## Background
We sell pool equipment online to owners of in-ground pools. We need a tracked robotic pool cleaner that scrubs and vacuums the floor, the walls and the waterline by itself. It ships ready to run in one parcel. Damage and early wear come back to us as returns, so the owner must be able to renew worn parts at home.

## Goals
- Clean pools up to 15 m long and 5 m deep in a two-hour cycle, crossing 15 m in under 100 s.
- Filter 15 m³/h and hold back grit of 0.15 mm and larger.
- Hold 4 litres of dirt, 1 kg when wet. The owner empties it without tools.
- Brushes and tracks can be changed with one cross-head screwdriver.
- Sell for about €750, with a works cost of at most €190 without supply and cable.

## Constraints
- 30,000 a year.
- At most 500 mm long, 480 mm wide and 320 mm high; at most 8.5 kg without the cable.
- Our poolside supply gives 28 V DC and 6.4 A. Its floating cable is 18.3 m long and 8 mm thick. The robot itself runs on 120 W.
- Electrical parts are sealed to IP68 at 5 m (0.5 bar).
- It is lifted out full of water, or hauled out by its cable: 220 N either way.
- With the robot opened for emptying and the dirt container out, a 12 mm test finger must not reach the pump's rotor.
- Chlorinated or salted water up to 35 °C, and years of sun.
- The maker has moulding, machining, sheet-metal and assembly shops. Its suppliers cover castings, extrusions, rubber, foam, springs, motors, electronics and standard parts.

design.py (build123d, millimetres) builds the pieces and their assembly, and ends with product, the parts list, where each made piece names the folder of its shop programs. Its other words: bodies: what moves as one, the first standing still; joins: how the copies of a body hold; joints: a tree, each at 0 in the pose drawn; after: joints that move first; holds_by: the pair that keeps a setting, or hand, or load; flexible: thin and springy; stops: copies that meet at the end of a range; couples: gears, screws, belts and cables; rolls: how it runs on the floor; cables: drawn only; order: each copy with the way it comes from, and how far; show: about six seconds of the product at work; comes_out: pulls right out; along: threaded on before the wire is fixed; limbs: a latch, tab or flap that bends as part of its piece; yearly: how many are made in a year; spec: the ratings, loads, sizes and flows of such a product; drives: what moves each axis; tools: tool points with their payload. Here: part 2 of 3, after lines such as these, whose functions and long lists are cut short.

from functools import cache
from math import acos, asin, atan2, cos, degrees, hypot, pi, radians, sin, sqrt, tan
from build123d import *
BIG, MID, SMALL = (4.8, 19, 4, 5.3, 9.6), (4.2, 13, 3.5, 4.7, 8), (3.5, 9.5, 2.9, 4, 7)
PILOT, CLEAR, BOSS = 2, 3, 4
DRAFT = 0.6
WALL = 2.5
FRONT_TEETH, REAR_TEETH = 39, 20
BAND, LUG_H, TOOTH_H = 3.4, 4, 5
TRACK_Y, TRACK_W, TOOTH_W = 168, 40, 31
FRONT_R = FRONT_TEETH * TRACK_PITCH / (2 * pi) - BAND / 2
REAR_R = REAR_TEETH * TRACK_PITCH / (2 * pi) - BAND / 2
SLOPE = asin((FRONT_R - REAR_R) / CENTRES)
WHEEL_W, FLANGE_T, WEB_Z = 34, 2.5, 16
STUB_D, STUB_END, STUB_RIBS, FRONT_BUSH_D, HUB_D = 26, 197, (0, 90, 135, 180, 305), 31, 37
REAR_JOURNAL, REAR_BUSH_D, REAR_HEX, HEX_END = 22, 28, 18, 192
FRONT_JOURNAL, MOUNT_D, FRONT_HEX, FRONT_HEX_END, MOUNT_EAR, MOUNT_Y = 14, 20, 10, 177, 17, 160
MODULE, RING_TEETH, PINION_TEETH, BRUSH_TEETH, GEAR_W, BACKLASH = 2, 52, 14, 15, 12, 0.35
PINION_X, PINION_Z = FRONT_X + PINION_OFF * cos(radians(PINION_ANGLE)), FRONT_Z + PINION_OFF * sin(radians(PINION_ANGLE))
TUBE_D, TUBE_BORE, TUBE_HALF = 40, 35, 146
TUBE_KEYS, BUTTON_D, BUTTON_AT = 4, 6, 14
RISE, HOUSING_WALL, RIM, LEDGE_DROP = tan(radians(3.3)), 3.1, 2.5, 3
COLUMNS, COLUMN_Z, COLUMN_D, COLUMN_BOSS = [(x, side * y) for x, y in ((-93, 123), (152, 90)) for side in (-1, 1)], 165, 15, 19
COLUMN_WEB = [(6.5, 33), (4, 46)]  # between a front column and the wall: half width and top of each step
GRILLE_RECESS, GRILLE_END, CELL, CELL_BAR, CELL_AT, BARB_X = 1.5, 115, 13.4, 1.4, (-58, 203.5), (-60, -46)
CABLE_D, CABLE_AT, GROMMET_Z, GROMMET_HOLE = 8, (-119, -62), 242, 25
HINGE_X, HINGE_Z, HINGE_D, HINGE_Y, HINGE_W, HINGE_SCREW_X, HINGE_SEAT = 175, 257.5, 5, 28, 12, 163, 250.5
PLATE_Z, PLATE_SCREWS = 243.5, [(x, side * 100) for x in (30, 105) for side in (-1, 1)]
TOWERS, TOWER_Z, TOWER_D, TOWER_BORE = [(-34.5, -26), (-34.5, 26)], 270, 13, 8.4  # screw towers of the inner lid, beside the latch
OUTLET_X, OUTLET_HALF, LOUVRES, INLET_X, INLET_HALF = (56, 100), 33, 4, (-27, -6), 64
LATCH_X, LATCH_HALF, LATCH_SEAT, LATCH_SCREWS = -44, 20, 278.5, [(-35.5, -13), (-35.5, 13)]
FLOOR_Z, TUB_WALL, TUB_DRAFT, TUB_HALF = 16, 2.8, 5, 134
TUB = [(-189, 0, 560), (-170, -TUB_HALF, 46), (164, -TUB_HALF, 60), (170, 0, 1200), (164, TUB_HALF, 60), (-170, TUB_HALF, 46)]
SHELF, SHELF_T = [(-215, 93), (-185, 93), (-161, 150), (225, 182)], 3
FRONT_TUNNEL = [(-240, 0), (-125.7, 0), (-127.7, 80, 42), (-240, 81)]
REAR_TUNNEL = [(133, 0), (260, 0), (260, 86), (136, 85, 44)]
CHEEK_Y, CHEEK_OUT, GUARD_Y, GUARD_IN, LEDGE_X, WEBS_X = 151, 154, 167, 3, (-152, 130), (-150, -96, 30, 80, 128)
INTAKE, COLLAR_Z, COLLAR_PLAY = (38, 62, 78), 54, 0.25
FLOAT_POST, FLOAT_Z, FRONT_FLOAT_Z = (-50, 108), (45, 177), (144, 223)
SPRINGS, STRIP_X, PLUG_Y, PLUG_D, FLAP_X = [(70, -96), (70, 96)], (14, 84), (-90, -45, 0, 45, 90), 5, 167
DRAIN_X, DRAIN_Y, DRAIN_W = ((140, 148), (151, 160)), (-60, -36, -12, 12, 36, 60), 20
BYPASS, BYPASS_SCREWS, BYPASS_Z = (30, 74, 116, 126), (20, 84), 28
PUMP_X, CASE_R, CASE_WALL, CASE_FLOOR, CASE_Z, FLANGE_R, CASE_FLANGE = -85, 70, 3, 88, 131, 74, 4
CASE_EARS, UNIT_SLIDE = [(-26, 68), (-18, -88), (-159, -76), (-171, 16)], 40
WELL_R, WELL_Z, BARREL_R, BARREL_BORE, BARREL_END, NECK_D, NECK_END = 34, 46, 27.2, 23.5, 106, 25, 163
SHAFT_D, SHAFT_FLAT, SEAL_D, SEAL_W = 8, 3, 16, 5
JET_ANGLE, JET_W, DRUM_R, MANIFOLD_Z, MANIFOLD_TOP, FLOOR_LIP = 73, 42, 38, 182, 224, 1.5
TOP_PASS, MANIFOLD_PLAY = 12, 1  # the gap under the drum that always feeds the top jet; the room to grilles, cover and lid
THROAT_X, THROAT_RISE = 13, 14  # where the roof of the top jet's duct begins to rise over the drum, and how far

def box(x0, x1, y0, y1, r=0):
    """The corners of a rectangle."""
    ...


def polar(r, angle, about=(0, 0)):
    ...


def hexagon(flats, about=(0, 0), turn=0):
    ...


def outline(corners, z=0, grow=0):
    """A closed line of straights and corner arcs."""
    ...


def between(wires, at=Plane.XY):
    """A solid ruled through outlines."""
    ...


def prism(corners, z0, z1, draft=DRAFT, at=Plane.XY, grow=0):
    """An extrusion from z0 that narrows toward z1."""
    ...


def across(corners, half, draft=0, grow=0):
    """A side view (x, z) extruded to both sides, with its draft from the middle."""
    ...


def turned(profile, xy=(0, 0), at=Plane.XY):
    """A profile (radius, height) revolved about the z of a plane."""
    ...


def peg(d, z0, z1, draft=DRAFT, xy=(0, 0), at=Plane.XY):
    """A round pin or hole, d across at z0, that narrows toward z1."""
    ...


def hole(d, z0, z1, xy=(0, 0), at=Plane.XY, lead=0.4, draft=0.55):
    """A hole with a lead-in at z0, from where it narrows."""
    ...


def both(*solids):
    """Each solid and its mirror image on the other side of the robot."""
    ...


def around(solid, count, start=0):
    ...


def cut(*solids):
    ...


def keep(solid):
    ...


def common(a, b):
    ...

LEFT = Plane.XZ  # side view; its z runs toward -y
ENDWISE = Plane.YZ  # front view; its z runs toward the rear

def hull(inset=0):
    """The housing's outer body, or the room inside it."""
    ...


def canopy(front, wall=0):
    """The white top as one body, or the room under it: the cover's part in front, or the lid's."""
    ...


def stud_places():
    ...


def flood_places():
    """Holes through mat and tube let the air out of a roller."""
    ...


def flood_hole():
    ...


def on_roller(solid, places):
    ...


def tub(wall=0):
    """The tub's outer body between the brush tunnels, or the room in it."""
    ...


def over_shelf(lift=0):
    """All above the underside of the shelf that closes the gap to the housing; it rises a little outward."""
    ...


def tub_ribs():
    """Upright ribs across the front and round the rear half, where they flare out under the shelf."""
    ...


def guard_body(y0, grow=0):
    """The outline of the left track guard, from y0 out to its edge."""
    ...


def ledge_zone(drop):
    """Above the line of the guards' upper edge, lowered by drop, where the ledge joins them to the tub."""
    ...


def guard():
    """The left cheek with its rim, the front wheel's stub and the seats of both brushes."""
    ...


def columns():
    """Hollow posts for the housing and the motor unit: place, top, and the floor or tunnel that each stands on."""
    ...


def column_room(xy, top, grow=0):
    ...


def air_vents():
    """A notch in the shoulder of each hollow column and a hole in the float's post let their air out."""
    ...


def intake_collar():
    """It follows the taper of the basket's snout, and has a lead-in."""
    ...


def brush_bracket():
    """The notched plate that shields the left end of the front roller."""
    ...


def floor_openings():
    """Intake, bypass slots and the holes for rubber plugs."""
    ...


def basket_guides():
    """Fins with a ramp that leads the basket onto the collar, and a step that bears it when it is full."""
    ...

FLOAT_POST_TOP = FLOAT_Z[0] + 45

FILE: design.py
def float_post_room(grow=0):
    r, lean = COLUMN_D / 2 - 1.8 + grow, tan(radians(1))
    step, roof = FLOAT_Z[0] - WALL + grow, FLOAT_POST_TOP - WALL + grow
    return turned([(0, 5), (r + 4.5 + (step - 5) * lean, 5), (r + 4.5, step), (r + (roof - step) * lean, step), (r, roof), (0, roof)], FLOAT_POST)


def drain_openings():
    return [*[prism(box(*xs, y - DRAIN_W / 2, y + DRAIN_W / 2), 50, 100, -1) for xs in DRAIN_X for y in DRAIN_Y], *[peg(PLUG_D, 75, 95, 0, (FLAP_X, y)) for y in DRAIN_Y]]


def drive_port():
    """In the tub's wall and in the cheek it bears the nose cap's neck, next to the pinion."""
    return peg(NECK_D + 0.2, 125, CHEEK_OUT + 1, 0, (PINION_X, PINION_Z), LEFT).mirror(Plane.XZ)


def make_chassis():
    floor, grip = FLOOR_Z + TUB_WALL, SPRING_D / 2 - SPRING_WIRE + 0.2
    tunnels = [across(FRONT_TUNNEL, 170), across(REAR_TUNNEL, 170)]
    shelf = common(over_shelf().cut(over_shelf(SHELF_T)), hull(HOUSING_WALL + 0.4)).cut(*both(prism(box(-230, -160, CHEEK_Y - 3, 200), 60, 146, -1)))
    # a ledge and webs tie each track guard to the tub
    ledge = common(guard_body(128), prism(ledge_zone(WALL), 120, CHEEK_Y + 1.5, 0, LEFT))
    webs = [common(prism(box(x - 1, x + 1, -CHEEK_Y - 1.5, -105), FLOOR_Z + 6, 140, -0.55), guard_body(100, -1)).cut(*tunnels) for x in WEBS_X]
    # inside: columns, the float's post, spring pegs and the bypass covers' bosses
    (x, y), bypass_screws = COLUMNS[1], [(x, side * sum(BYPASS[2:]) / 2) for x in BYPASS_SCREWS for side in (-1, 1)]
    posts = [*[peg(COLUMN_D + 2 * COLUMN_BOSS * tan(radians(1)), top - COLUMN_BOSS, base, -1, xy).cut(*tunnels) for xy, top, base in columns()],
             *[peg(BIG[BOSS] + 0.4, top, top - COLUMN_BOSS - 1, -1, xy) for xy, top, _ in columns()],
             *both(*[common(prism(box(x - half, x + half, y, y + 20), floor - 1, top, 1), tub(TUB_WALL / 2)) for half, top in COLUMN_WEB]),
             peg(COLUMN_D, FLOAT_POST_TOP, floor - 1, -1, FLOAT_POST), peg(COLUMN_D + 9, FLOAT_Z[0], floor - 1, -1, FLOAT_POST),
             *[turned([(0, floor - 1), (grip, floor - 1), (grip, floor + 3), (grip - 0.8, floor + 7), (0, floor + 7)], xy) for xy in SPRINGS], *[peg(SMALL[BOSS], floor - 1, BYPASS_Z, 1, xy) for xy in bypass_screws]]
    hollows = [*[column_room(xy, top) for xy, top, _ in columns()], *[hole(BIG[PILOT], top, top - 18.5, xy) for xy, top, _ in columns()], float_post_room(),
               *[peg(8, floor + 8, floor, 1, xy) for xy in SPRINGS], *[hole(SMALL[PILOT], BYPASS_Z, floor, xy) for xy in bypass_screws]]
    with BuildPart() as chassis:
        add([prism(TUB, FLOOR_Z, 200, -TUB_DRAFT), *both(*tub_ribs())])
        cut(*tunnels, over_shelf(SHELF_T / 2))
        add([shelf, *both(guard(), ledge, brush_bracket(), *webs)])
        cut(tub(TUB_WALL))
        add([*posts, intake_collar(), *[guide.cut(*tunnels) for guide in basket_guides()]])
        cut(*hollows, *floor_openings(), *drain_openings(), *air_vents(), drive_port())
    return chassis.part


# ================================================================ wheels, gears and bushes
def gear_outline(count, tip, root, fat, z, grow=0):
    """Involute teeth of 20 degrees, the first along x; tip and root in modules from the pitch circle."""
    pitch = MODULE * count / 2
    base, top, bottom = pitch * cos(radians(20)), pitch + tip * MODULE + grow, pitch - root * MODULE + grow
    roll = lambda r: tan(acos(min(base / r, 1))) - acos(min(base / r, 1))
    half = lambda r: degrees(pi / 2 / count + (fat / 2 + grow) / pitch + roll(pitch) - roll(r))
    start, edges = max(base, bottom), []
    for k in range(count):
        spot = lambda r, way, step=0: (*polar(r, 360 * (k + step) / count + way * half(r)), z)
        for way in (-1, 1):
            edges.append(Edge.make_three_point_arc(*[spot(r, way) for r in (start, (start + top) / 2, top)]))
            edges += [Edge.make_line(spot(bottom, way), spot(start, way))] if bottom < start else []
        edges += [Edge.make_line(spot(top, -1), spot(top, 1)), Edge.make_line(spot(bottom, 1), spot(bottom, -1, 1))]
    return Wire(edges)


def spur(count, z0, z1):
    less = abs(z1 - z0) * tan(radians(DRAFT))
    return between([gear_outline(count, 1, 1.15, 0, z0), gear_outline(count, 1, 1.15, 0, z1, -less)])


def ring_gear_room():
    return between([gear_outline(RING_TEETH, 1.25, 0.7, BACKLASH, z, (WEB_Z - z) * tan(radians(DRAFT))) for z in (-1, WEB_Z)])


def in_mesh(count, angle):
    """How far a gear at that angle from the front axle is turned, to mesh with the ring."""
    return angle + (-degrees(SLOPE) - angle) * RING_TEETH / count


def sprocket(radius, count, z0):
    """The toothed rim that the track lies on, with its outer flange."""
    root, top = radius - TOOTH_H - 0.3, WHEEL_W - FLANGE_T
    tooth = prism([(root - 1.5, -2.5), (radius - 0.02, -1.7), (radius - 0.02, 1.7), (root - 1.5, 2.5)], top, z0, 0.55)
    return [peg(2 * root, top, z0, 0.55), peg(2 * radius - 1.6, top, WHEEL_W, 2), *around(tooth, count, 180 + 180 / count)]


def wheel_windows():
    return around(prism([(26.5, -8, 7), (43, -20, 2), (49.5, -8, 20), (49.5, 8, 20), (43, 20, 2), (26.5, 8, 7)], WEB_Z - 1, WEB_Z + 5, 0), 4, 45)


def make_front_wheel():
    end, web = STUB_END - TRACK_Y - 0.3, WEB_Z + 3
    with BuildPart() as wheel:
        add(sprocket(FRONT_R, FRONT_TEETH, 0))
        cut(ring_gear_room(), peg(109.4, web, WHEEL_W + 1, -1))
        cut(*wheel_windows())
        add([peg(HUB_D, WEB_Z + 1, 0), peg(HUB_D, WEB_Z + 1, end), *around(prism(box(HUB_D / 2 - 1, 56, -0.9, 0.9), web - 1, web + 6, 1), 4)])
        cut(turned([(0, 0), (FRONT_BUSH_D / 2 + 0.7, 0), (FRONT_BUSH_D / 2 + 0.16, 0.6), (FRONT_BUSH_D / 2 + 0.17 - end * tan(radians(0.5)), end), (0, end)]))
    return wheel.part


def make_rear_wheel():
    seat, root = HEX_END - TRACK_Y, REAR_R - TOOTH_H - 0.3
    with BuildPart() as wheel:
        add(sprocket(REAR_R, REAR_TEETH, 2))
        cut(peg(2 * root - 5.6, WHEEL_W - FLANGE_T, 1, -DRAFT))
        add([peg(30, WHEEL_W - 1, seat, 1), prism(hexagon(REAR_HEX + 5.6), seat + 1, 3.3)])
        cut(peg(24, seat + 3, WHEEL_W + 1, -2), prism(hexagon(REAR_HEX + 0.05), seat, 3, -0.55), peg(BIG[CLEAR], seat - 1, seat + 4, 0))
    return wheel.part


def flatted(d, z0, z1, flat=SHAFT_FLAT, draft=0):
    """A round with one flat, which faces +x; with a draft it widens from z0."""
    return peg(d, z0, z1, -draft).cut(prism(box(flat + (d - SHAFT_D) / 2, 20, -20, 20), z0, z1, draft))


PINION_HUB, SHAFT_END = NECK_END + 1, 177


def make_pinion():
    """The shaft reaches under the middle of its teeth, where the bore with its two flats grips it."""
    start, seat, face = PINION_HUB - TRACK_Y, SHAFT_END - TRACK_Y, 1 + GEAR_W
    bore = flatted(SHAFT_D - 0.04, seat, start, draft=0.55)
    with BuildPart() as pinion:
        add([spur(PINION_TEETH, 1, face), turned([(0, start), (7.3, start), (7.5, 2), (0, 2)])])
        cut(turned([(7.3, 4), (9.1, 4), (9.3, face), (7.1, face)]).cut(*around(prism(box(6, 12, -0.8, 0.8), 4, face, DRAFT), 7)))
        cut(peg(10, face, seat + WALL, 1), common(bore, bore.rotate(Axis.Z, 180)), peg(4.3, face, start, 0), turned([(0, start), (4.5, start), (3, start + 1.5), (0, start + 1.5)]))
    return pinion.part


def make_brush_gear():
    seat = FRONT_HEX_END - TRACK_Y
    with BuildPart() as gear:
        add(spur(BRUSH_TEETH, seat + 2.5, 0))
        cut(prism(hexagon(FRONT_HEX + 0.05), seat, -1, -0.55), peg(MID[CLEAR], 0, seat + 3, 0))
        cut(turned([(7.6, 0), (10.6, 0), (10.5, seat), (7.7, seat)]).cut(*around(prism(box(6, 12, -0.7, 0.7), 0, seat, -0.6), 6, 30)))
    return gear.part


def stub_d(y):
    return STUB_D + 0.9 - 2 * (y - CHEEK_OUT + 1) * tan(radians(DRAFT))


def make_front_bush():
    end = STUB_END - TRACK_Y
    with BuildPart() as bush:
        add([peg(HUB_D + 1, -0.3, -2.6, 2), peg(FRONT_BUSH_D, -1, end, 0.5)])
        cut(peg(stub_d(TRACK_Y - 3) + 0.25, -3, end))
        add(prism(box(10.6, 14, -1.7, 1.7), end - 5, end - 2.6, 1))  # keys into the stub's notch
    return bush.part


def make_wheel_disc():
    with BuildPart() as disc:
        add([turned([(0, 0), (HUB_D / 2 + 0.5, 0), (HUB_D / 2 + 0.4, 2), (HUB_D / 2 - 0.2, WALL), (0, WALL)]), turned([(8, 1), (8.2, -3), (9.9, -3), (10.3, -2), (10.4, 1)])])
        add(prism(box(9, 12.8, -1.7, 1.7), 1, -2.3, 1))
        cut(hole(BIG[CLEAR], WALL, -1))
    return disc.part


ADAPTER_FACE, END_PLAY = TUBE_HALF + WALL, 0.45


def make_rear_bush():
    start = ADAPTER_FACE + END_PLAY - GUARD_Y
    with BuildPart() as bush:
        add([peg(REAR_BUSH_D + 6, 0, 2, 2), peg(REAR_BUSH_D - 1.4, 1, start)])
        rib = between([outline(box(12, r, -w, w), z) for r, w, z in ((REAR_BUSH_D / 2 + 0.005, 1, 0), (REAR_BUSH_D / 2 - 0.115, 0.85, start + 5), (13.3, 0.8, start + 2))])
        add([rib.rotate(Axis.Z, a) for a in range(72, 289, 27)])
        add(prism(box(5, 12.5, -11.2, 11.2), 1, start + 6).cut(prism(box(0, 20, -9.2, 9.2), 2, start, -DRAFT)))  # two lugs in the boss's slot
        cut(hole(REAR_JOURNAL + 0.4, start, 2))
    return bush.part


def make_brush_mounting():
    start = ADAPTER_FACE + END_PLAY - MOUNT_Y
    with BuildPart() as mounting:
        add(prism([(-MOUNT_EAR - 5, -4, 3.5), (0, -13.5, 12), (MOUNT_EAR + 5, -4, 3.5), (MOUNT_EAR + 5, 4, 3.5), (0, 13.5, 12), (-MOUNT_EAR - 5, 4, 3.5)], 0, WALL, 2))
        add([peg(MOUNT_D + 0.2, 1, start), peg(MOUNT_D, 1, 6.5, 1)])
        cut(hole(FRONT_JOURNAL + 0.4, start, 7), *[peg(SMALL[CLEAR], -1, 4, 0, (x, 0)) for x in (-MOUNT_EAR, MOUNT_EAR)])
    return mounting.part


# ================================================================ brush rollers
TUBE_KEY = box(TUBE_BORE / 2 - 2, TUBE_BORE / 2 + 1, -1.25, 1.25)


def make_brush_tube():
    with BuildPart() as tube:
        with BuildSketch():
            Circle(TUBE_D / 2)
            Circle(TUBE_BORE / 2, mode=Mode.SUBTRACT)
            with PolarLocations(TUBE_BORE / 2 - 0.5, TUBE_KEYS):  # drive ribs
                Rectangle(3, 2.5)
        extrude(amount=TUBE_HALF, both=True)
        for end in (-1, 1):  # holes for the adapters' buttons
            cut(*around(peg(BUTTON_D, TUBE_BORE / 2 - 1, TUBE_D, 0, (0, end * (TUBE_HALF - BUTTON_AT)), Plane.YZ), TUBE_KEYS, 45))
        cut(*on_roller(flood_hole(), flood_places()), *on_roller(peg(PLUG_D, TUBE_BORE / 2 - 0.6, TUBE_D, 0, at=Plane.YZ), stud_places()))
    return tube.part


def button_windows():
    return around(prism(box(TUBE_BORE / 2 - 0.7, TUBE_BORE / 2 + 1, -BUTTON_D / 2 - 0.1, BUTTON_D / 2 + 0.1), WALL, -BUTTON_AT, 0.55), 2, 45)


def adapter_plug():
    """The flange and the slotted plug that go into a brush tube; two ramped buttons snap into its holes."""
    r, half = TUBE_BORE / 2, BUTTON_D / 2 - 0.05
    plug = turned([(0, WALL), (TUBE_D / 2 + 1.8, WALL), (TUBE_D / 2 + 2, 0), (r - 0.2, 0), (r - 0.38, -18), (r - 1, -19), (r - 2.6, -19), (r - 2.9, 0), (0, 0)])
    ramp = turned([(0, half - BUTTON_AT), (r + 0.55, half - BUTTON_AT), (r + 0.6, -BUTTON_AT), (r - 0.45, -half - BUTTON_AT), (0, -half - BUTTON_AT)])
    button = common(peg(2 * half - 0.02, r - 1.5, r + 2, 0, (0, -BUTTON_AT), Plane.YZ), ramp)
    return plug.cut(*around(prism(box(12, 20, -1.4, 1.4), 0, -20, -0.55), TUBE_KEYS), *button_windows()).fuse(*around(button, 2, 45))


def make_rear_adapter():
    shoulder, end = TRACK_Y + 3 - TUBE_HALF, HEX_END - TUBE_HALF
    with BuildPart() as adapter:
        add([adapter_plug(), peg(REAR_JOURNAL + 0.2, 1, shoulder, 0.5), prism(hexagon(REAR_HEX - 0.45), end, shoulder - 1, -0.55)])
        cut(peg(REAR_JOURNAL - 5.4, -1, shoulder - 2.8), hole(BIG[PILOT], end, 10))
        cut(*[peg(3.4, end, shoulder + 1, 0.5, polar(6.2, 60 * k)) for k in range(6)])
    return adapter.part


def make_front_adapter():
    shoulder, end = TRACK_Y - 0.2 - TUBE_HALF, FRONT_HEX_END - TUBE_HALF
    with BuildPart() as adapter:
        add([adapter_plug(), peg(FRONT_JOURNAL + 0.2, 1, shoulder, 0.5), prism(hexagon(FRONT_HEX - 0.15), end, shoulder - 1, -0.55)])
        cut(peg(FRONT_JOURNAL - 5.4, -1, shoulder - 3), hole(MID[PILOT], end, 10))
    return adapter.part


# ================================================================ motor unit, all of it
# The case's pieces have their origin on the pump's axis, on the floor.
BARREL_AT = (PINION_X - PUMP_X, PINION_Z)
BARREL = Plane((BARREL_AT[0], 0, BARREL_AT[1]), x_dir=(1, 0, 0), z_dir=(0, 1, 0))
BARREL_START, BARREL_FLAT, CAP_T, CAP_LUG, MOTOR_PCD = 20, BARREL_R + 1.1, 4, 13, 38
CAP_TURNS, PUMP_PILOT, CASE_GLAND = range(0, 360, 90), (20, 2), 2.3
CAP_SCREWS = [polar(32, a) for a in CAP_TURNS]
LUGS_AT, LID_TOP = [polar(76.5, a) for a in range(35, 360, 60)], CASE_Z + CASE_WALL
BOARD_Z, BOARD_T, BOARD_R, BOARD_ARC, BOARD_SCREWS = 100, 1.6, (32, 63), (-175, 75), [polar(56, a) for a in (-166, -50, 66)]
PLUGS_AT = {"supply": (8, -40), "pump": (-9, -40), "drive": (20, 38), "jet": (-41, -12), "lamp": (-38, -23)}
SOCKET_AT, JET_SOCKET_AT, LAMP_AT, LEGS_AT, LEG_Z = (24, -45.5), (48, 27), (-54, -4), [polar(48, a) for a in (0, 120, 240)], 146
CLAMP_AT, CLAMP_TURN, CLAMP_SPAN, CLAMP_BITE, CLAMP_TEETH, CABLE_Z = (-6, -57.5), 15, 9, 1.2, (-3, 3), 157
LID_RIBS = (0, 60, 120, 165, 210, 240, 330)
IMPELLER_R, IMPELLER_Z, BLADE_Z, BLADE_PITCH, BLADE_ARC, BLADE_T, PUMP_SHAFT_END = 35.5, 152, 167, (23, 38), 100, 2.2, 170  # the pitch at the leading and at the trailing edge
BLADE_EDGE = 0.9
SHROUD_R, SHROUD_Z, GUARD_BARS = IMPELLER_R + 1, 156, 24
GASKET_T, PORT_Z = 1, LID_TOP + 0.8
BAG, BAG_AT = (24, 16, 9), (-48, 8)
BEARING, NOSE_BEARING = (10, 22, 6, 121), (8, 19, 6, 145)  # 6900 and 698: bore, outside, width, and the y at which each begins
SEAT_GRIP, COUPLING_Y, TANG_L = 0.07, 109, 8
SERVO_Z, SERVO_EARS, SERVO_END, SERVO_TAPPED, DRUM_SCREW = MANIFOLD_TOP + 14, [(0, -15), (0, 35)], -15, 8, (3, 10)


def barrel_bore(grow=0):
    return peg(2 * (BARREL_BORE + grow), BARREL_END + 1, BARREL_START + CASE_WALL - grow, 0.5, at=BARREL)


def case_body(wall=0):
    """Bowl, pump well and drive barrel, or the room in them."""
    top = CASE_Z + bool(wall)
    barrel = barrel_bore(CASE_WALL - wall) if wall else peg(2 * BARREL_R, BARREL_END, BARREL_START, -0.5, at=BARREL)
    return peg(2 * (CASE_R - wall), top, CASE_FLOOR + wall, 1.5).fuse(peg(2 * (WELL_R - wall), CASE_FLOOR + 5, WELL_Z + wall, 0.8), barrel).clean()


def arm(to, start, width, z0, z1, draft=1, at=Plane.XY):
    """A round-ended lug from the radius start out to a point."""
    turn, reach = degrees(atan2(to[1], to[0])), hypot(*to)
    lug = prism([(start, -width / 2), (reach + width / 2, -width / 2, width / 2 - 0.3), (reach + width / 2, width / 2, width / 2 - 0.3), (start, width / 2)], z0, z1, draft)
    return at.location * lug.rotate(Axis.Z, turn)


def clamp_screws():
    return [polar(CLAMP_SPAN, CLAMP_TURN + a, CLAMP_AT) for a in (-90, 90)]


def ear_gusset(to):
    """It runs from the bowl's wall to 12 short of the ear's screw."""
    under, reach = CASE_Z - CASE_FLANGE, hypot(*to) - 12
    rib = common(across([(CASE_R - 2, under + 1), (reach, under + 1), (reach, under - 1), (CASE_R - 2, under - 18)], 3), prism(box(CASE_R - 3, reach + 1, -1.5, 1.5), under + 1, under - 19))
    return rib.rotate(Axis.Z, degrees(atan2(to[1], to[0])))


def lug_tie(xy):
    """A web from a lug of the flange to the bowl; beside the barrel it runs along the slide."""
    (x, y), way = xy, 1 if xy[0] > BARREL_AT[0] else -1
    if y < 0 or abs(x - BARREL_AT[0]) > BARREL_FLAT + MID[BOSS]:
        return arm(xy, CASE_R - 2, 2.4, CASE_Z, CASE_Z - 10)
    return prism(box(*sorted((x - way * (MID[BOSS] / 2 + 0.05), x - way)), y - 20, y), CASE_Z, CASE_Z - 11.1, 1)


def behind_top_lug(y0, z0, z1):
    return prism(box(BARREL_AT[0] - MID[BOSS] / 2, BARREL_AT[0] + MID[BOSS] / 2, y0, BARREL_END - CAP_LUG), z0, z1, 0)


def make_motor_case():
    under, ears = CASE_Z - CASE_FLANGE, [(x - PUMP_X, y) for x, y in CASE_EARS]
    with BuildPart() as case:
        add([case_body(), peg(2 * FLANGE_R, CASE_Z, under, 1)])
        add([*[peg(MID[BOSS], CASE_Z, CASE_Z - 11, 1, xy) for xy in LUGS_AT], *[lug_tie(xy) for xy in LUGS_AT]])
        add([*[arm(xy, CASE_R, 16, CASE_Z, under) for xy in ears], *[ear_gusset(xy) for xy in ears]])
        waist = peg(2 * FLANGE_R - 2.2, under - 5, CASE_Z + 1, 1)
        cut(behind_top_lug(0, under - 1, CASE_Z + 1).cut(waist))
        add(common(behind_top_lug(0, under - 4, under + 1), waist))  # ties the flange to the barrel
        add(prism([(-BARREL_FLAT, -4.1), (BARREL_FLAT, -4.1), (BARREL_FLAT - 0.1, 1), (0.1 - BARREL_FLAT, 1)], BARREL_START + 1, BARREL_END - CAP_LUG, 0, BARREL))  # parts the mould above the lugs
        add([arm(xy, BARREL_R - 1.5, MID[BOSS], BARREL_END - CAP_LUG, BARREL_END, at=BARREL) for xy in CAP_SCREWS])
        cut(case_body(CASE_WALL), peg(2 * CASE_R + 2.4, CASE_Z, CASE_Z - CASE_GLAND, 0))  # the rebate takes an O-ring 135 x 3
        cut(turned([(0, BARREL_END), (BARREL_BORE + 0.3, BARREL_END), (BARREL_BORE - 0.1, BARREL_END - 0.8), (0, BARREL_END - 0.8)], at=BARREL))
        add([peg(SMALL[BOSS], CASE_FLOOR + 2, BOARD_Z, 1, xy) for xy in BOARD_SCREWS])
        pocket = box(BAG_AT[0] - BAG[0] / 2, BAG_AT[0] + BAG[0] / 2, BAG_AT[1] - BAG[1] / 2, BAG_AT[1] + BAG[1] / 2, 3)
        add(prism(pocket, CASE_FLOOR + 2, CASE_FLOOR + 10, 1, grow=1.6).cut(prism(pocket, CASE_FLOOR + 1, CASE_FLOOR + 11, -0.5, grow=-0.5)))
        cut(*[hole(MID[PILOT], CASE_Z, CASE_Z - 12, xy) for xy in LUGS_AT], *[peg(BIG[CLEAR], under - 1, CASE_Z + 1, 0, xy) for xy in ears])
        cut(*[hole(MID[PILOT], BARREL_END, BARREL_END - 10.5, xy, BARREL) for xy in CAP_SCREWS], *[hole(SMALL[PILOT], BOARD_Z, BOARD_Z - 9, xy) for xy in BOARD_SCREWS])
    return case.part


def case_lid_ports():
    """Through holes: M16 socket, M8 socket, M8 lamp, the pump motor's screws and the flange's."""
    return [(16.3, SOCKET_AT), (8.3, JET_SOCKET_AT), (8.3, LAMP_AT), *[(4.3, (0, y * MOTOR_PCD / 2)) for y in (-1, 1)], *[(MID[CLEAR], xy) for xy in LUGS_AT]]


SEALS_Z = CASE_Z + PUMP_PILOT[1] + 0.2


def pump_seat():
    """One stepped pin forms the seat of two lip seals 8 x 16 x 5 and the recess whose six crush ribs centre the pump motor's pilot, so that the seals run true."""
    pilot, r, top = PUMP_PILOT[0] / 2, SEAL_D / 2, SEALS_Z + 2 * SEAL_W
    pin = turned([(0, CASE_Z), (pilot + 0.6, CASE_Z), (pilot + 0.2, CASE_Z + 0.4), (pilot + 0.2, SEALS_Z), (r + 0.5, SEALS_Z), (r, SEALS_Z + 0.6), (r - 0.09, top), (0, top)])
    rib = across([(pilot + 0.3, CASE_Z + 0.4), (pilot - 0.02, CASE_Z + 0.8), (pilot - 0.02, SEALS_Z + 1), (pilot + 0.3, SEALS_Z + 1)], 0.4)
    return pin.cut(*around(rib, 6))


def make_motor_lid():
    saddle = Plane((*CLAMP_AT, 0), x_dir=polar(1, CLAMP_TURN), z_dir=(0, 0, 1))
    with BuildPart() as lid:
        add([peg(2 * FLANGE_R, CASE_Z, LID_TOP, 1), *[arm(xy, CASE_R, MID[BOSS] + 1, CASE_Z, LID_TOP) for xy in LUGS_AT]])
        add(turned([(CASE_R - 3.3, CASE_Z + 1), (CASE_R - 3.4, CASE_Z - 3), (CASE_R - 4.2, CASE_Z - 4), (CASE_R - 5.8, CASE_Z - 4), (CASE_R - 6, CASE_Z + 1)]))
        add([peg(SEAL_D + 6, CASE_Z + 1, SEALS_Z + 2 * SEAL_W + WALL, 1), peg(PUMP_PILOT[0] + 6, CASE_Z + 1, SEALS_Z + CASE_WALL, 1), *[peg(MID[BOSS] + 0.5, CASE_Z + 1, LEG_Z, 1, xy) for xy in LEGS_AT]])
        add([*[peg(SMALL[BOSS], CABLE_Z, CASE_Z + 1, -DRAFT, xy) for xy in clamp_screws()], *[prism(box(x - 0.9, x + 0.9, -CLAMP_SPAN, CLAMP_SPAN), CABLE_Z, CASE_Z + 1, -DRAFT, saddle) for x in CLAMP_TEETH]])
        cut(saddle.location * peg(CABLE_D - 2 * CLAMP_BITE, -5, 5, 0, (0, CABLE_Z), Plane.YZ))  # two notched walls bite the cable from below
        # ribs against the pressure at 5 m, and a rim that keeps the O-ring squeezed between the screws
        rib = common(prism(box(SEAL_D / 2 + 2, CASE_R, -1.2, 1.2), CASE_Z + 1, LID_TOP + 12, 1), across([(0, CASE_Z), (CASE_R, CASE_Z), (CASE_R, LID_TOP + 5.5), (0, LID_TOP + 11.5)], 3))
        add([*[rib.rotate(Axis.Z, a) for a in LID_RIBS], turned([(CASE_R - 1.4, CASE_Z + 1), (CASE_R + 1.1, CASE_Z + 1), (CASE_R + 0.9, LID_TOP + 9), (CASE_R - 1.2, LID_TOP + 9)])])
        cut(pump_seat(), peg(SHAFT_D + 1, CASE_Z + 1, SEALS_Z + 2 * SEAL_W + WALL + 1, 0))
        cut(*[peg(d, CASE_Z - 0.5, LID_TOP + 0.5, 0, xy) for d, xy in case_lid_ports()])
        cut(*[hole(MID[PILOT], LEG_Z, LID_TOP, xy) for xy in LEGS_AT], *[hole(SMALL[PILOT], CABLE_Z, LID_TOP + 1, xy) for xy in clamp_screws()])
    return lid.part


def bearing_seat(bearing):
    """Its radius, and where it begins and ends in the nose cap. The nose bearing lies against its shoulder; the other has 0.3 of room."""
    _, outside, width, y = bearing
    return (outside - SEAT_GRIP) / 2, y - BARREL_END, y - BARREL_END + width + 0.3 * (bearing is BEARING)


def make_nose_cap():
    end, neck, spigot = NECK_END - BARREL_END, NECK_D / 2, BARREL_BORE - 0.19
    (r1, from1, to1), (r2, from2, to2) = bearing_seat(BEARING), bearing_seat(NOSE_BEARING)
    gusset = common(across([(13, CAP_T - 1), (BARREL_R, CAP_T - 1), (BARREL_R, CAP_T + 2.5), (13, CAP_T + 16)], 3), prism(box(12, BARREL_R + 1, -1.4, 1.4), CAP_T - 1, CAP_T + 17))
    with BuildPart() as cap:
        add([turned([(0, 0), (BARREL_R + 1.2, 0), (BARREL_R + 1.1, CAP_T), (14.5, CAP_T), (14.3, to1 + 1), (neck + 0.07, to1 + 4), (neck - 0.22, end - 1.5), (neck - 1.3, end), (0, end)]),
             *[arm(xy, BARREL_R - 1, MID[BOSS] + 4, 0, CAP_T) for xy in CAP_SCREWS], *[gusset.rotate(Axis.Z, a) for a in CAP_TURNS]])
        add(turned([(22.1, 1), (22.15, -3), (spigot - 0.3, -3), (spigot, -2.2), (spigot, 1)]))  # centres the cap in the barrel
        cut(turned([(0, 0), (11.5, 0), (r1 + 0.3, from1 - 0.8), (r1, from1), (r1, to1), (r2 + 0.5, to1), (r2 + 0.3, from2 - 0.8), (r2, from2), (r2, to2), (7, to2), (7, end - 2 * SEAL_W), (0, end - 2 * SEAL_W)]))
        cut(hole(SEAL_D, end, end - 2 * SEAL_W, lead=0.6), turned([(23.8, 0), (23.9, 1.5), (26.5, 1.5), (26.6, 0)]))  # two lip seals; groove of an O-ring 48 x 2
        cut(*[peg(MID[CLEAR], -1, CAP_T + 1, 0, xy) for xy in CAP_SCREWS], *[peg(4.3, -1, CAP_T + 1, 0, xy) for xy in GEARMOTOR_HOLES])
    return cap.part


SHAFT_HEAD_D, SHAFT_HEAD_L, SHAFT_COLLAR_D, SHAFT_WAIST_D, SLOT_W, SLOT_DEPTH, TAPPED = 16, 11, 12, 9.8, 2 * SHAFT_FLAT + 0.2, TANG_L + 0.5, 11
JOURNAL_D, SEAT_D = NOSE_BEARING[0] + 0.005, BEARING[0] + 0.005  # k5 in the bearings 698 and 6900, ground for the lip seals
SHAFT_L, SHAFT_SEAT, SHAFT_WAIST, SHAFT_JOURNAL, SHAFT_FLAT_FROM = (y - COUPLING_Y for y in (SHAFT_END, BEARING[3], BEARING[3] + BEARING[2] + 0.5, NOSE_BEARING[3], PINION_HUB - 0.4))

def make_drive_shaft():
    """It runs in two bearings of its own. The gearmotor's tang lies loose in its slot, and so takes torque only."""
    head, seat, waist, r = SHAFT_HEAD_D / 2, SEAT_D / 2, SHAFT_WAIST_D / 2, JOURNAL_D / 2
    with BuildPart() as shaft:
        with BuildSketch(Plane.XZ):
            Polygon((0, 0), (head - 0.5, 0), (head, 0.5), (head, SHAFT_HEAD_L - 0.5), (head - 0.5, SHAFT_HEAD_L), (SHAFT_COLLAR_D / 2, SHAFT_HEAD_L), (SHAFT_COLLAR_D / 2, SHAFT_SEAT),
                    (seat, SHAFT_SEAT), (seat, SHAFT_WAIST), (waist, SHAFT_WAIST + 0.5), (waist, SHAFT_JOURNAL), (r, SHAFT_JOURNAL), (r, SHAFT_L - 0.5), (r - 0.5, SHAFT_L), (0, SHAFT_L), align=None)
        revolve(axis=Axis.Z)
        cut(prism(box(-SLOT_W / 2, SLOT_W / 2, -9, 9), 0, SLOT_DEPTH, 0), *around(prism(box(SHAFT_FLAT, 9, -9, 9), SHAFT_FLAT_FROM, SHAFT_L, 0), 2))
        cut(peg(4, SHAFT_L, SHAFT_L - TAPPED, 0), turned([(0, SHAFT_L), (1.65, SHAFT_L), (1.65, SHAFT_L - TAPPED - 3), (0, SHAFT_L - TAPPED - 4)]))  # M4
    return shaft.part


def blade(low=-BLADE_T / 2, high=BLADE_T / 2, inner=6, outer=IMPELLER_R, taper=0):
    """One left-handed blade, whose pitch grows along the water's way; low and high are measured from its middle, and shrink by taper toward both edges."""
    lead, trail = BLADE_PITCH
    middle = lambda a: BLADE_Z - (lead + trail + (lead - trail) * a / BLADE_ARC) / 2 * a / 360
    spot = lambda r, a, h: (*polar(r, a), middle(a) + h * (1 - taper * (2 * a / BLADE_ARC) ** 2))
    return Solid.make_loft([Wire.make_polygon([spot(r, a, h) for r, h in ((inner, low), (outer, low), (outer, high), (inner, high))]) for a in [BLADE_ARC * (k / 8 - 0.5) for k in range(9)]])


def make_impeller():
    with BuildPart() as impeller:
        add(turned([(0, IMPELLER_Z), (6.2, IMPELLER_Z), (7.39, IMPELLER_Z + 3), (7.5, BLADE_Z), (7.41, PUMP_SHAFT_END + 6), (6.6, PUMP_SHAFT_END + 8), (0, PUMP_SHAFT_END + 8)]))
        add(around(blade(taper=1 - BLADE_EDGE / BLADE_T), 3))
        cut(flatted(SHAFT_D + 0.02, PUMP_SHAFT_END, IMPELLER_Z, draft=0.55), peg(4.3, IMPELLER_Z, 180, 0), peg(9.4, PUMP_SHAFT_END + 8, PUMP_SHAFT_END + 3, 1))
        cut(turned([(0, IMPELLER_Z), (4.6, IMPELLER_Z), (3, IMPELLER_Z + 1.6), (0, IMPELLER_Z + 1.6)]))
    return impeller.part


def make_shroud():
    top, deck = MANIFOLD_Z, MANIFOLD_Z - 6
    with BuildPart() as shroud:
        add(turned([(SHROUD_R + 1.4, SHROUD_Z), (SHROUD_R + 2.6, SHROUD_Z), (SHROUD_R + 2.95, deck), (SHROUD_R + 2.6, deck), (SHROUD_R + 2.5, top - 0.6), (SHROUD_R + 1.9, top), (SHROUD_R, top), (SHROUD_R + 0.4, SHROUD_Z + 3)]))
        add([*[arm(xy, SHROUD_R + 1.5, 15, deck, deck - WALL) for xy in LEGS_AT], *[peg(14, deck, LEG_Z, 1, xy) for xy in LEGS_AT]])
        add(around(prism(box(SHROUD_R + 1.2, SHROUD_R + 4.1, -1.5, 1.5), deck, LID_TOP + 0.5, 0.8), GUARD_BARS, 180 / GUARD_BARS))  # keep fingers from the impeller
        cut(*[peg(10.4, deck, LEG_Z + WALL, 1, xy) for xy in LEGS_AT], *[peg(MID[CLEAR], LEG_Z - 1, LEG_Z + 4, 0, xy) for xy in LEGS_AT])
    return shroud.part


def make_cable_clamp():
    """Two teeth in its arch face the lid's notched walls: two rings bite the cable all round."""
    half = CLAMP_TEETH[1] + 2.5
    with BuildPart() as clamp:
        add(prism(box(-half, half, -CLAMP_SPAN - 4.5, CLAMP_SPAN + 4.5, 4), 0, WALL, 2))
        add(common(peg(CABLE_D + 2.4, 0.2 - half, half - 0.2, 0, (0, 1.4), Plane.YZ), prism(box(-half, half, -6, 6), 1, 8, 0)))
        teeth = [turned([(CABLE_D / 2 - CLAMP_BITE, x - 0.7), (CABLE_D / 2 + 1, x - 1.2), (CABLE_D / 2 + 1, x + 1.2), (CABLE_D / 2 - CLAMP_BITE, x + 0.7)], at=Plane.YZ) for x in CLAMP_TEETH]
        cut(peg(CABLE_D, -half - 1, half + 1, 0, (0, 0), Plane.YZ).cut(*teeth), *[peg(SMALL[CLEAR], -1, 4, 0, (0, y)) for y in (-CLAMP_SPAN, CLAMP_SPAN)])
    return clamp.part


def make_board():
    middle = sum(BOARD_ARC) / 2
    with BuildPart() as board:
        with BuildSketch():
            with BuildLine():
                rims = [ThreePointArc(*[polar(r, a) for a in (BOARD_ARC[0], middle, BOARD_ARC[1])]) for r in BOARD_R]
                Line(rims[0] @ 0, rims[1] @ 0)
                Line(rims[0] @ 1, rims[1] @ 1)
            make_face()
            with Locations(*BOARD_SCREWS):
                Circle(2, mode=Mode.SUBTRACT)
        extrude(amount=BOARD_T)
    return board.part


# ================================================================ manifold and jets
def jet_ways(grow, z0, z1, draft, rise=0):
    """The drum's chamber with its three ducts, as seen from above; the rear one is higher by rise."""
    x0, x1 = (x - PUMP_X for x in INLET_X)
    side = prism(box(10, 140, -JET_W / 2, JET_W / 2), z0, z1, draft, grow=grow).rotate(Axis.Z, JET_ANGLE)
    half = [(10, JET_W / 2, 0), (DRUM_R - 3, JET_W / 2, 6), (DRUM_R + 10, JET_W / 2 + 13, 20), (x0, INLET_HALF, 4), (x1, INLET_HALF, 4)]
    rear = [(x, -y, r) for x, y, r in half] + half[::-1]
    foot = THROAT_X - grow * tan(pi / 8)
    duct = prism(rear, z0, z1 + rise, draft, grow=grow).cut(across([(0, z1), (foot, z1), (foot + THROAT_RISE, z1 + THROAT_RISE), (0, z1 + THROAT_RISE)], JET_W))
    return peg(2 * (DRUM_R + grow), z0, z1, draft).fuse(*both(side), duct).clean()


DRUM_TOP, DRUM_ROOF = MANIFOLD_TOP - WALL - 0.3, 2.2
CHIMNEY_Z, DRUM_Z, THROAT_TOP = PLATE_Z - 0.7, MANIFOLD_Z + WALL + TOP_PASS, MANIFOLD_TOP + THROAT_RISE
CHIMNEY_RIBS = [9.2 * k for k in range(-6, 7)]


def chimney(grow, z0, z1):
    return prism(box(*(x - PUMP_X for x in INLET_X), -INLET_HALF, INLET_HALF, 4), z0, z1, grow=grow - 0.5)


def between_grilles():
    return prism(box(-100, 150, MANIFOLD_PLAY - GRILLE_END, GRILLE_END - MANIFOLD_PLAY), MANIFOLD_Z - 1, 280, 0.55)


def make_manifold():
    floor = MANIFOLD_Z + WALL
    with BuildPart() as manifold:
        add([jet_ways(WALL + 0.4, floor, MANIFOLD_TOP, DRAFT, THROAT_RISE), chimney(WALL, THROAT_TOP - 1, CHIMNEY_Z)])
        add([peg(SMALL[BOSS], MANIFOLD_TOP - 1, SERVO_Z, 1, xy) for xy in SERVO_EARS])
        cut(jet_ways(0.4, floor - 1, MANIFOLD_TOP - WALL, DRAFT, THROAT_RISE), chimney(0, THROAT_TOP - 4, PLATE_Z))
        cut(hole(11.4, MANIFOLD_TOP - WALL, MANIFOLD_TOP + 1), *[hole(SMALL[PILOT], SERVO_Z, MANIFOLD_TOP + 0.5, xy) for xy in SERVO_EARS])
        add([prism(box(INLET_X[0] - PUMP_X - 0.5, INLET_X[1] - PUMP_X + 0.5, y - 0.8, y + 0.8), CHIMNEY_Z, CHIMNEY_Z - 5) for y in CHIMNEY_RIBS])  # keep fingers from the impeller when the lid is open
        keep(between_grilles())
    return manifold.part


def make_manifold_floor():
    top = MANIFOLD_Z + WALL
    with BuildPart() as floor:
        add(jet_ways(WALL + 2.2, top + FLOOR_LIP, MANIFOLD_Z, 1))
        cut(jet_ways(WALL + 0.55, top, top + FLOOR_LIP + 1, -1))  # the lip locates the manifold for welding
        keep(prism(box(-100, 150, MANIFOLD_PLAY - GRILLE_END, GRILLE_END - MANIFOLD_PLAY), top + FLOOR_LIP, MANIFOLD_Z, 30))  # a lead-in between the grilles' ducts
        sill = common(turned([(DRUM_R + 0.2, top - 1), (DRUM_R + 2.4, top - 1), (DRUM_R + 2.2, DRUM_Z + 2), (DRUM_R + 0.35, DRUM_Z + 2)]), prism(box(10, 60, -JET_W / 2 - 0.2, JET_W / 2 + 0.2), top - 1, DRUM_Z + 3))
        add(both(sill.rotate(Axis.Z, JET_ANGLE)))  # they shut the side ducts under the drum
        add(turned([(SHROUD_R + 2.45, MANIFOLD_Z + 1), (SHROUD_R + 2.54, MANIFOLD_Z - 4), (SHROUD_R + 3.2, MANIFOLD_Z - 5), (SHROUD_R + 4.6, MANIFOLD_Z - 5), (SHROUD_R + 4.8, MANIFOLD_Z + 1)]))
        add(peg(9.6, MANIFOLD_Z + 1, MANIFOLD_Z - 10, 2, LEGS_AT[0]))  # clocks it in a leg of the shroud
        cut(peg(2 * SHROUD_R - 2, MANIFOLD_Z - 1, top + 1, 0), peg(5.6, MANIFOLD_Z - 10, MANIFOLD_Z, 2, LEGS_AT[0]))
    return floor.part


def drum_port(top):
    """It runs on through the drum's roof, which so has the same pressure on both sides."""
    return prism(box(THROAT_X, 60, -JET_W / 2, JET_W / 2), DRUM_Z - 1, top)


def make_jet_drum():
    """Its port feeds one of the three ducts. A third of the flow always passes under it to the top jet, which holds the robot down while it steers."""
    bottom, top = DRUM_Z, DRUM_TOP
    with BuildPart() as drum:
        add([peg(2 * DRUM_R - 0.4, bottom, top, 0.8), peg(11, top - 1, MANIFOLD_TOP + 7, 1)])
        cut(peg(2 * DRUM_R - 4.6, bottom - 1, top - DRUM_ROOF, 0.8), drum_port(top + 1))
        cut(peg(DRUM_SCREW[0] + 0.5, MANIFOLD_TOP, top - 3, 1))  # a screw draws it against the end of the actuator's shaft
        cut(flatted(5.99, SERVO_Z + SERVO_END, MANIFOLD_TOP + 7, 3.3), turned([(0, MANIFOLD_TOP + 6.2), (2, MANIFOLD_TOP + 6.2), (3.4, MANIFOLD_TOP + 7), (0, MANIFOLD_TOP + 7)]))
    return drum.part


def lid_duct(grow, z0, z1):
    """The duct between inner lid and lid, from the chimney to the louvres."""
    half = [(INLET_X[0], INLET_HALF, 4), (INLET_X[1] + 4, INLET_HALF, 30), (OUTLET_X[0] - 20, OUTLET_HALF + 1, 30), (OUTLET_X[1] + 1, OUTLET_HALF + 1, 3)]
    return prism([(x, -y, r) for x, y, r in half] + half[::-1], z0, z1, DRAFT if grow > 1 else -DRAFT, grow=grow)


def duct_ramp(grow):
    x0, x1 = OUTLET_X[0] - 8, OUTLET_X[1] + 8
    return across([(x0, PLATE_Z - 5), (x1 + 10, PLATE_Z - 5), (x1 + 10, PLATE_Z + 18), (x1 - 10, PLATE_Z + 18)], 60, grow=grow)


def basket_lip():
    """It laps the basket's rim by more than the basket can sink, and leads it in; its rear side slopes, to swing clear."""
    ring = lambda down, rear, grow: outline(box(BASKET_X[0], BASKET_X[1] + rear, -BASKET_HALF, BASKET_HALF, BASKET[0][2]), PLATE_Z - down, grow)
    return between([ring(-1, 2, 4.9), ring(LIP_H, 2, 4.7)]).cut(between([ring(-1, -0.4, 2.7), ring(LIP_H - 1.5, 1.4, 2.8), ring(LIP_H, 2, 3.7)]))


def tower_bores(grow=0):
    return [peg(TOWER_BORE + 2 * grow, PLATE_Z - 1, TOWER_Z - WALL, xy=xy) for xy in TOWERS]


def make_inner_lid():
    top, tongue = PLATE_Z + WALL, INLET_HALF + 8
    with BuildPart() as plate:
        add(prism([(LATCH_X, -tongue, 4), (-6, -tongue, 6), (-6, -114.5, 8), (136.5, -114.5, 8), (136.5, 114.5, 8), (-6, 114.5, 8), (-6, tongue, 6), (LATCH_X, tongue, 4)], PLATE_Z, top, 2))
        add(common(lid_duct(WALL, top - 1, 290), canopy(False, WALL + 0.3)))
        cut(lid_duct(0, top, 291).cut(duct_ramp(WALL)), common(lid_duct(-0.1, 291, PLATE_Z - 6), duct_ramp(0)))
        add(basket_lip())
        add([peg(TOWER_D, top - 1, TOWER_Z, xy=xy) for xy in TOWERS])  # through them the latch holds the lid down against the basket's springs
        cut(*tower_bores(), *[peg(SMALL[CLEAR], TOWER_Z - WALL - 1, TOWER_Z + 1, 0, xy) for xy in TOWERS])
        cut(prism(box(INLET_X[0] + 0.5, INLET_X[1], 0.5 - INLET_HALF, INLET_HALF - 0.5, 4), PLATE_Z - 1, top + 1, -1))
        cut(*[peg(SMALL[CLEAR], PLATE_Z - 1, top + 1, 0, xy) for xy in PLATE_SCREWS + LATCH_SCREWS])
    return plate.part


LATCH_T, CATCH, CATCH_HALF = 1.7, 3.2, 7
CATCH_Z = LATCH_SEAT - WALL - 0.25
ARM_HALF, SHOULDER_HALF, SHOULDER_T, SHOULDER_Z = 11, 16, 2.4, 265  # the arm widens and thickens toward the pad, to carry it on both sides of the window


def make_latch():
    base, pad = PLATE_Z + WALL, LATCH_SEAT + 0.5
    with BuildPart() as latch:
        add([prism([(LATCH_X + 0.4, -10.5), (LATCH_X + 2.6, -10.5), (LATCH_X + 2.6, -18), (LATCH_X + 13, -18, 3), (LATCH_X + 13, 18, 3), (LATCH_X + 2.6, 18), (LATCH_X + 2.6, 10.5), (LATCH_X + 0.4, 10.5)], base, base + WALL, 0), *[peg(SMALL[BOSS], base + 1, base + 9, 1, xy) for xy in LATCH_SCREWS]])
        stem = [outline(box(LATCH_X + lean, LATCH_X + LATCH_T + 2 * lean, lean - ARM_HALF, ARM_HALF - lean), z) for lean, z in ((0.35, base), (0.15, SHOULDER_Z))]
        add(between([*stem, outline(box(LATCH_X + LATCH_T - SHOULDER_T, LATCH_X + LATCH_T, -SHOULDER_HALF, SHOULDER_HALF), pad + 1)]))
        add(prism(box(-78, LATCH_X + LATCH_T, -LATCH_HALF, LATCH_HALF, 4), pad, pad + 2.3, 4))
        add(across([(LATCH_X + 1, CATCH_Z), (LATCH_X - CATCH, CATCH_Z), (LATCH_X - CATCH + 0.05, CATCH_Z - 0.7), (LATCH_X + 1, CATCH_Z - 7)], CATCH_HALF))
        cut(prism(box(LATCH_X - CATCH - 0.5, LATCH_X + 0.1, -CATCH_HALF - 0.5, CATCH_HALF + 0.5), CATCH_Z, pad + 3, 0))
        cut(*[hole(SMALL[PILOT], base, base + 10, xy) for xy in LATCH_SCREWS])
    return latch.part


def hinge_arch():
    axis, r = HINGE_Z - HINGE_SEAT, HINGE_D / 2 + 0.2
    return [across([(-r - 0.15, -1), (r + 0.15, -1), (r, axis), (-r, axis)], HINGE_W), peg(2 * r, -HINGE_W, HINGE_W, 0, (0, axis), LEFT)]


def make_hinge_cap():
    axis, screw, r = HINGE_Z - HINGE_SEAT, HINGE_SCREW_X - HINGE_X, HINGE_D / 2 + 0.2
    with BuildPart() as cap:
        add([prism(box(screw - 4.5, 0, -HINGE_W / 2, HINGE_W / 2, 1), 0, WALL, 1), prism(box(-r - 2, r + 2, -HINGE_W / 2, HINGE_W / 2), 0, axis, 1)])
        add(peg(2 * r + 3.7, -HINGE_W / 2 + 0.2, HINGE_W / 2 - 0.2, 0, (0, axis), LEFT))
        cut(*hinge_arch(), peg(SMALL[CLEAR], -1, 4, 0, (screw, 0)))
    return cap.part


# ================================================================ filter basket, all of it
BASKET_X, BASKET_HALF, BASKET_Z, BASKET_WALL, BASKET_LEAN = (3, 129), 109, (42, PLATE_Z - WALL), 2.4, 1
BASKET = box(*BASKET_X, -BASKET_HALF, BASKET_HALF, 7.5)
BASKET_MID, FILTER_Z, FILTER_H, FILTER_W, MESH_T = sum(BASKET_X) / 2, 142, 150, (180, 92), 0.3
BASKET_IN = (BASKET_Z[1] - BASKET_Z[0]) * tan(radians(BASKET_LEAN))
BAIL_Z, BAIL_H, BAIL_PEG, BAIL_REACH = BASKET_Z[1] - 6.5, 4.4, 4.4, 92
BAIL_ENTRY = 5  # the handle's pegs drop in so far beside their place, and then slide under the frame's wall
BAIL_IN, BAIL_LEG, BAIL_PLAY = 4.2, 5, 0.4  # from the basket's outside to a leg; the leg's width; its play to the rim's cheek
FLOOR_HINGE, KNUCKLE_R, FLOOR_PIN = (BASKET_X[1] - BASKET_IN - 1.2, BASKET_Z[0] - 3.4), 3.2, (3, 12)
RIM_CLIPS, RIM_CLIP_Z, CLASP_Z, CLASP_HALF, LIP_H = (-70, 70), 229, 58, 8, 5
SNOUT, SNOUT_Z, SNOUT_PLUGS = box(INTAKE[0] - 4, INTAKE[1] + 6, -INTAKE[2] - 4, INTAKE[2] + 4, 5), 88, [(INTAKE[1] + 1, y) for y in (-60, 0, 60)]


def filter_places():
    """The middle of each window on the wall's inner face, with z outward: front, rear, left, right."""
    inset, tilt = BASKET_WALL + (BASKET_Z[1] - FILTER_Z) * tan(radians(BASKET_LEAN)), radians(BASKET_LEAN)
    middles = [(BASKET_X[0] + inset, 0), (BASKET_X[1] - inset, 0), (BASKET_MID, inset - BASKET_HALF), (BASKET_MID, BASKET_HALF - inset)]
    return [Plane((*xy, FILTER_Z), x_dir=(-v, u, 0), z_dir=(u * cos(tilt), v * cos(tilt), -sin(tilt))) for xy, (u, v) in zip(middles, ((-1, 0), (1, 0), (0, -1), (0, 1)))]


def filter_window(width):
    return box(-width / 2, width / 2, -FILTER_H / 2, FILTER_H / 2, 5)


def basket_body(wall=0):
    return prism(BASKET, BASKET_Z[1] + bool(wall), BASKET_Z[0] - bool(wall), BASKET_LEAN, grow=-wall + bool(wall) * tan(radians(BASKET_LEAN)))


def make_basket_frame():
    side, (x, z) = BASKET_HALF - BASKET_IN, FLOOR_HINGE
    with BuildPart() as frame:
        add(basket_body())
        cut(basket_body(BASKET_WALL))
        cut(*[prism(filter_window(FILTER_W[k // 2]), -1, 4, -1.6, place, -0.06) for k, place in enumerate(filter_places())])
        # a ledge along the rear wall laps the floor's edge and shuts the notches beside the hinge ears
        ledge = [(x - 17, -side), (x + 1, -side), (x + 1, side), (x - 17, side), (x - 17, side - 8, 2), (x - 4.5, side - 8, 2), (x - 4.5, 8 - side, 2), (x - 17, 8 - side, 2)]
        add(common(prism(ledge, BASKET_Z[0], BASKET_Z[0] + 2, 5), basket_body(0.6)))
        add(both(prism([(x - 12, BASKET_Z[0] + 3), (x - 5, z - 4, 3), (x + 4, z - 4, 3), (x + 4, BASKET_Z[0] + 8), (x - 12, BASKET_Z[0] + 8)], side - 4.5, side - 1.2, 0, LEFT).cut(prism(BASKET, *BASKET_Z[::-1], BASKET_LEAN, grow=-1.2))))
        cut(peg(FLOOR_PIN[0] + 0.3, -120, 120, 0, FLOOR_HINGE, LEFT))
        cut(*[prism(box(y - 7, y + 7, RIM_CLIP_Z - 4, RIM_CLIP_Z), -5, 140, 0, ENDWISE) for y in RIM_CLIPS], prism(box(-CLASP_HALF - 1, CLASP_HALF + 1, CLASP_Z, CLASP_Z + 5), -5, 15, 0, ENDWISE))
        room = BAIL_PEG / 2 + 0.2  # hooked slots, in which the handle lifts the frame itself
        cut(prism([(-room, BAIL_Z - room, 2.2), (BAIL_ENTRY + room, BAIL_Z - room, 2.2), (BAIL_ENTRY + room + 0.1, 250), (BAIL_ENTRY - room - 0.1, 250), (BAIL_ENTRY - room, BAIL_Z + room), (-room, BAIL_Z + room, 2.2)], -5, 140, 0, ENDWISE))
    return frame.part


def rim_clip_windows():
    return [prism(box(*sorted((x + way * 0.36, x - way)), y - 6.5, y + 6.5), RIM_CLIP_Z, PLATE_Z + 1, -0.55) for x, way in zip(BASKET_X, (-1, 1)) for y in RIM_CLIPS]


def bail_cheek(x, way):
    """It hangs from the stop, inside a leg of the handle, and keeps the leg's peg in the wall when the load bends the bow."""
    face = BAIL_IN + BAIL_LEG + BAIL_PLAY
    section = lambda z, lead, less: outline(box(*sorted((x + way * (face + lead), x + way * (face + 2.2))), -4, 16), z, -less)
    return between([section(PLATE_Z, 0, 0), section(BAIL_Z - 3, 0, 0.08), section(BAIL_Z - 5.5, 1, 0.11)])


def make_basket_rim():
    with BuildPart() as rim:
        add(prism(BASKET, RIM_CLIP_Z - 5, PLATE_Z, grow=2.6))
        cut(prism(BASKET, RIM_CLIP_Z - 6, BASKET_Z[1], grow=0.35), prism(BASKET, BASKET_Z[1] - 1, PLATE_Z + 1, 0, grow=-3.5))
        for x, way in zip(BASKET_X, (1, -1)):
            stop = sorted((x + way * 3, x + way * 11))
            add(prism(box(*stop, BAIL_H / 2, 16), BASKET_Z[1], PLATE_Z, 0))
            add([prism(box(*stop, y, y + 2), BAIL_Z + BAIL_H / 2, PLATE_Z, 0) for y in (BAIL_H / 2, 9.5)])  # two ribs stop the handle, folded and upright
            add(prism(box(*sorted((x - way, x + way * 3.5)), BAIL_ENTRY - 2.15, BAIL_ENTRY - 0.15), BAIL_Z - 1.5, PLATE_Z, 0))  # a tongue keeps the handle's peg in its hook
            add(bail_cheek(x, way))
            add([prism([(x - way, RIM_CLIP_Z), (x + way * 0.85, RIM_CLIP_Z), (x + way * 0.85, RIM_CLIP_Z - 0.6), (x - way, RIM_CLIP_Z - 4.5)], -y - 6, -y + 6, 0, LEFT) for y in RIM_CLIPS])
        cut(*rim_clip_windows())
    return rim.part


def make_basket_handle():
    half = (BASKET_X[1] - BASKET_X[0]) / 2 - BAIL_IN
    grip = [(-half, 12), (-half, -BAIL_REACH, 12), (half, -BAIL_REACH, 12), (half, 12), (half - BAIL_LEG, 12), (half - BAIL_LEG, 17 - BAIL_REACH, 6), (BAIL_LEG - half, 17 - BAIL_REACH, 6), (BAIL_LEG - half, 12)]
    with BuildPart() as handle:
        add([prism(grip, 0, way * BAIL_H / 2, 1) for way in (-1, 1)])
        add([peg(BAIL_PEG - 0.1, way * (half - 2), way * (half + 3.9), 0, at=ENDWISE) for way in (-1, 1)])
        cut(*[prism(hexagon(10, (12.2 * k, 8.5 - BAIL_REACH), 30), -4, 4, 0) for k in range(-3, 4)])
    return handle.part


CLASP_X = BASKET_X[0] + BASKET_IN - 2.4


def clasp_window():
    return prism(box(CLASP_X + 1.65, CLASP_X + 4, 1 - CLASP_HALF, CLASP_HALF - 1), BASKET_Z[0] - 4, CLASP_Z, 0.55)


def make_basket_floor():
    top, side, (x, z) = BASKET_Z[0], BASKET_HALF - BASKET_IN, FLOOR_HINGE
    knuckle = side - 4.8
    plate = [(BASKET_X[0] + BASKET_IN, -side, 3), (x - 14, -side), (x - 14, 0.5 - knuckle), (x - 1, 0.5 - knuckle), (x - 1, knuckle - 0.5), (x - 14, knuckle - 0.5), (x - 14, side), (BASKET_X[0] + BASKET_IN, side, 3)]
    with BuildPart() as floor:
        add([prism(plate, top - WALL, top, 1), prism(SNOUT, top - 1, SNOUT_Z, 1, grow=2.4), prism(box(CLASP_X, CLASP_X + 5, -CLASP_HALF - 3, CLASP_HALF + 3), top - WALL, top, 1)])
        add(both(peg(2 * KNUCKLE_R, knuckle - 14, knuckle, 0, FLOOR_HINGE, LEFT), prism([(x - 1, z), (x + 1, z - 6), (x + KNUCKLE_R - 0.05, z - 6), (x + KNUCKLE_R + 0.05, z)], knuckle - 13, knuckle - 8, 0, LEFT),
                 prism(box(x - KNUCKLE_R - 0.05, x - 1.5, 0.6 - knuckle, 14 - knuckle), z - 0.3, z + 1.5, 0)))
        cut(prism(SNOUT, top - WALL - 1, SNOUT_Z - WALL, 1), prism(box(INTAKE[0] - 2, INTAKE[1] - 4, -INTAKE[2] - 2, INTAKE[2] + 2, 3), SNOUT_Z - 4, SNOUT_Z + 1, 0))
        cut(*[peg(PLUG_D, SNOUT_Z - 4, SNOUT_Z + 1, 0, xy) for xy in SNOUT_PLUGS], *both(hole(FLOOR_PIN[0] - 0.08, knuckle, knuckle - 9, FLOOR_HINGE, LEFT, 0.3, 0)))
        add([peg(SPRING_D - 2 * SPRING_WIRE - 0.4, top - 1, top - WALL - 4, 8, xy) for xy in SPRINGS])
        cut(*[peg(7, top - WALL - 5, top - WALL, 2, xy) for xy in SPRINGS])
        add(prism(box(CLASP_X, CLASP_X + 2.06, -CLASP_HALF, CLASP_HALF), top - 1, CLASP_Z + 8, 0.55))
        add(across([(CLASP_X + 1, CLASP_Z), (CLASP_X + 3.3, CLASP_Z), (CLASP_X + 3.25, CLASP_Z + 0.6), (CLASP_X + 1, CLASP_Z + 4.5)], CLASP_HALF - 2))
        cut(clasp_window())
        add(across([(CLASP_X + 1.2, CLASP_Z + 5), (CLASP_X - 3.4, CLASP_Z + 6.4), (CLASP_X - 3.4, CLASP_Z + 8), (CLASP_X + 1.2, CLASP_Z + 8)], CLASP_HALF - 1))  # a lip for the finger
    return floor.part


def filter_clips(width):
    return [(side * (width / 2), y) for side in (-1, 1) for y in (-45, 45)]


def filter_clip_windows(width):
    return [prism(box(x - 0.9 + x / width, x + 0.9 + x / width, y - 5.6, y + 5.6), -3, BASKET_WALL) for x, y in filter_clips(width)]


def filter_mesh(width):
    with BuildPart() as mesh:
        with BuildSketch(Plane.XY.offset(-2)):
            RectangleRounded(width - 3, FILTER_H - 3, 4)
        extrude(amount=MESH_T)
    return mesh.part
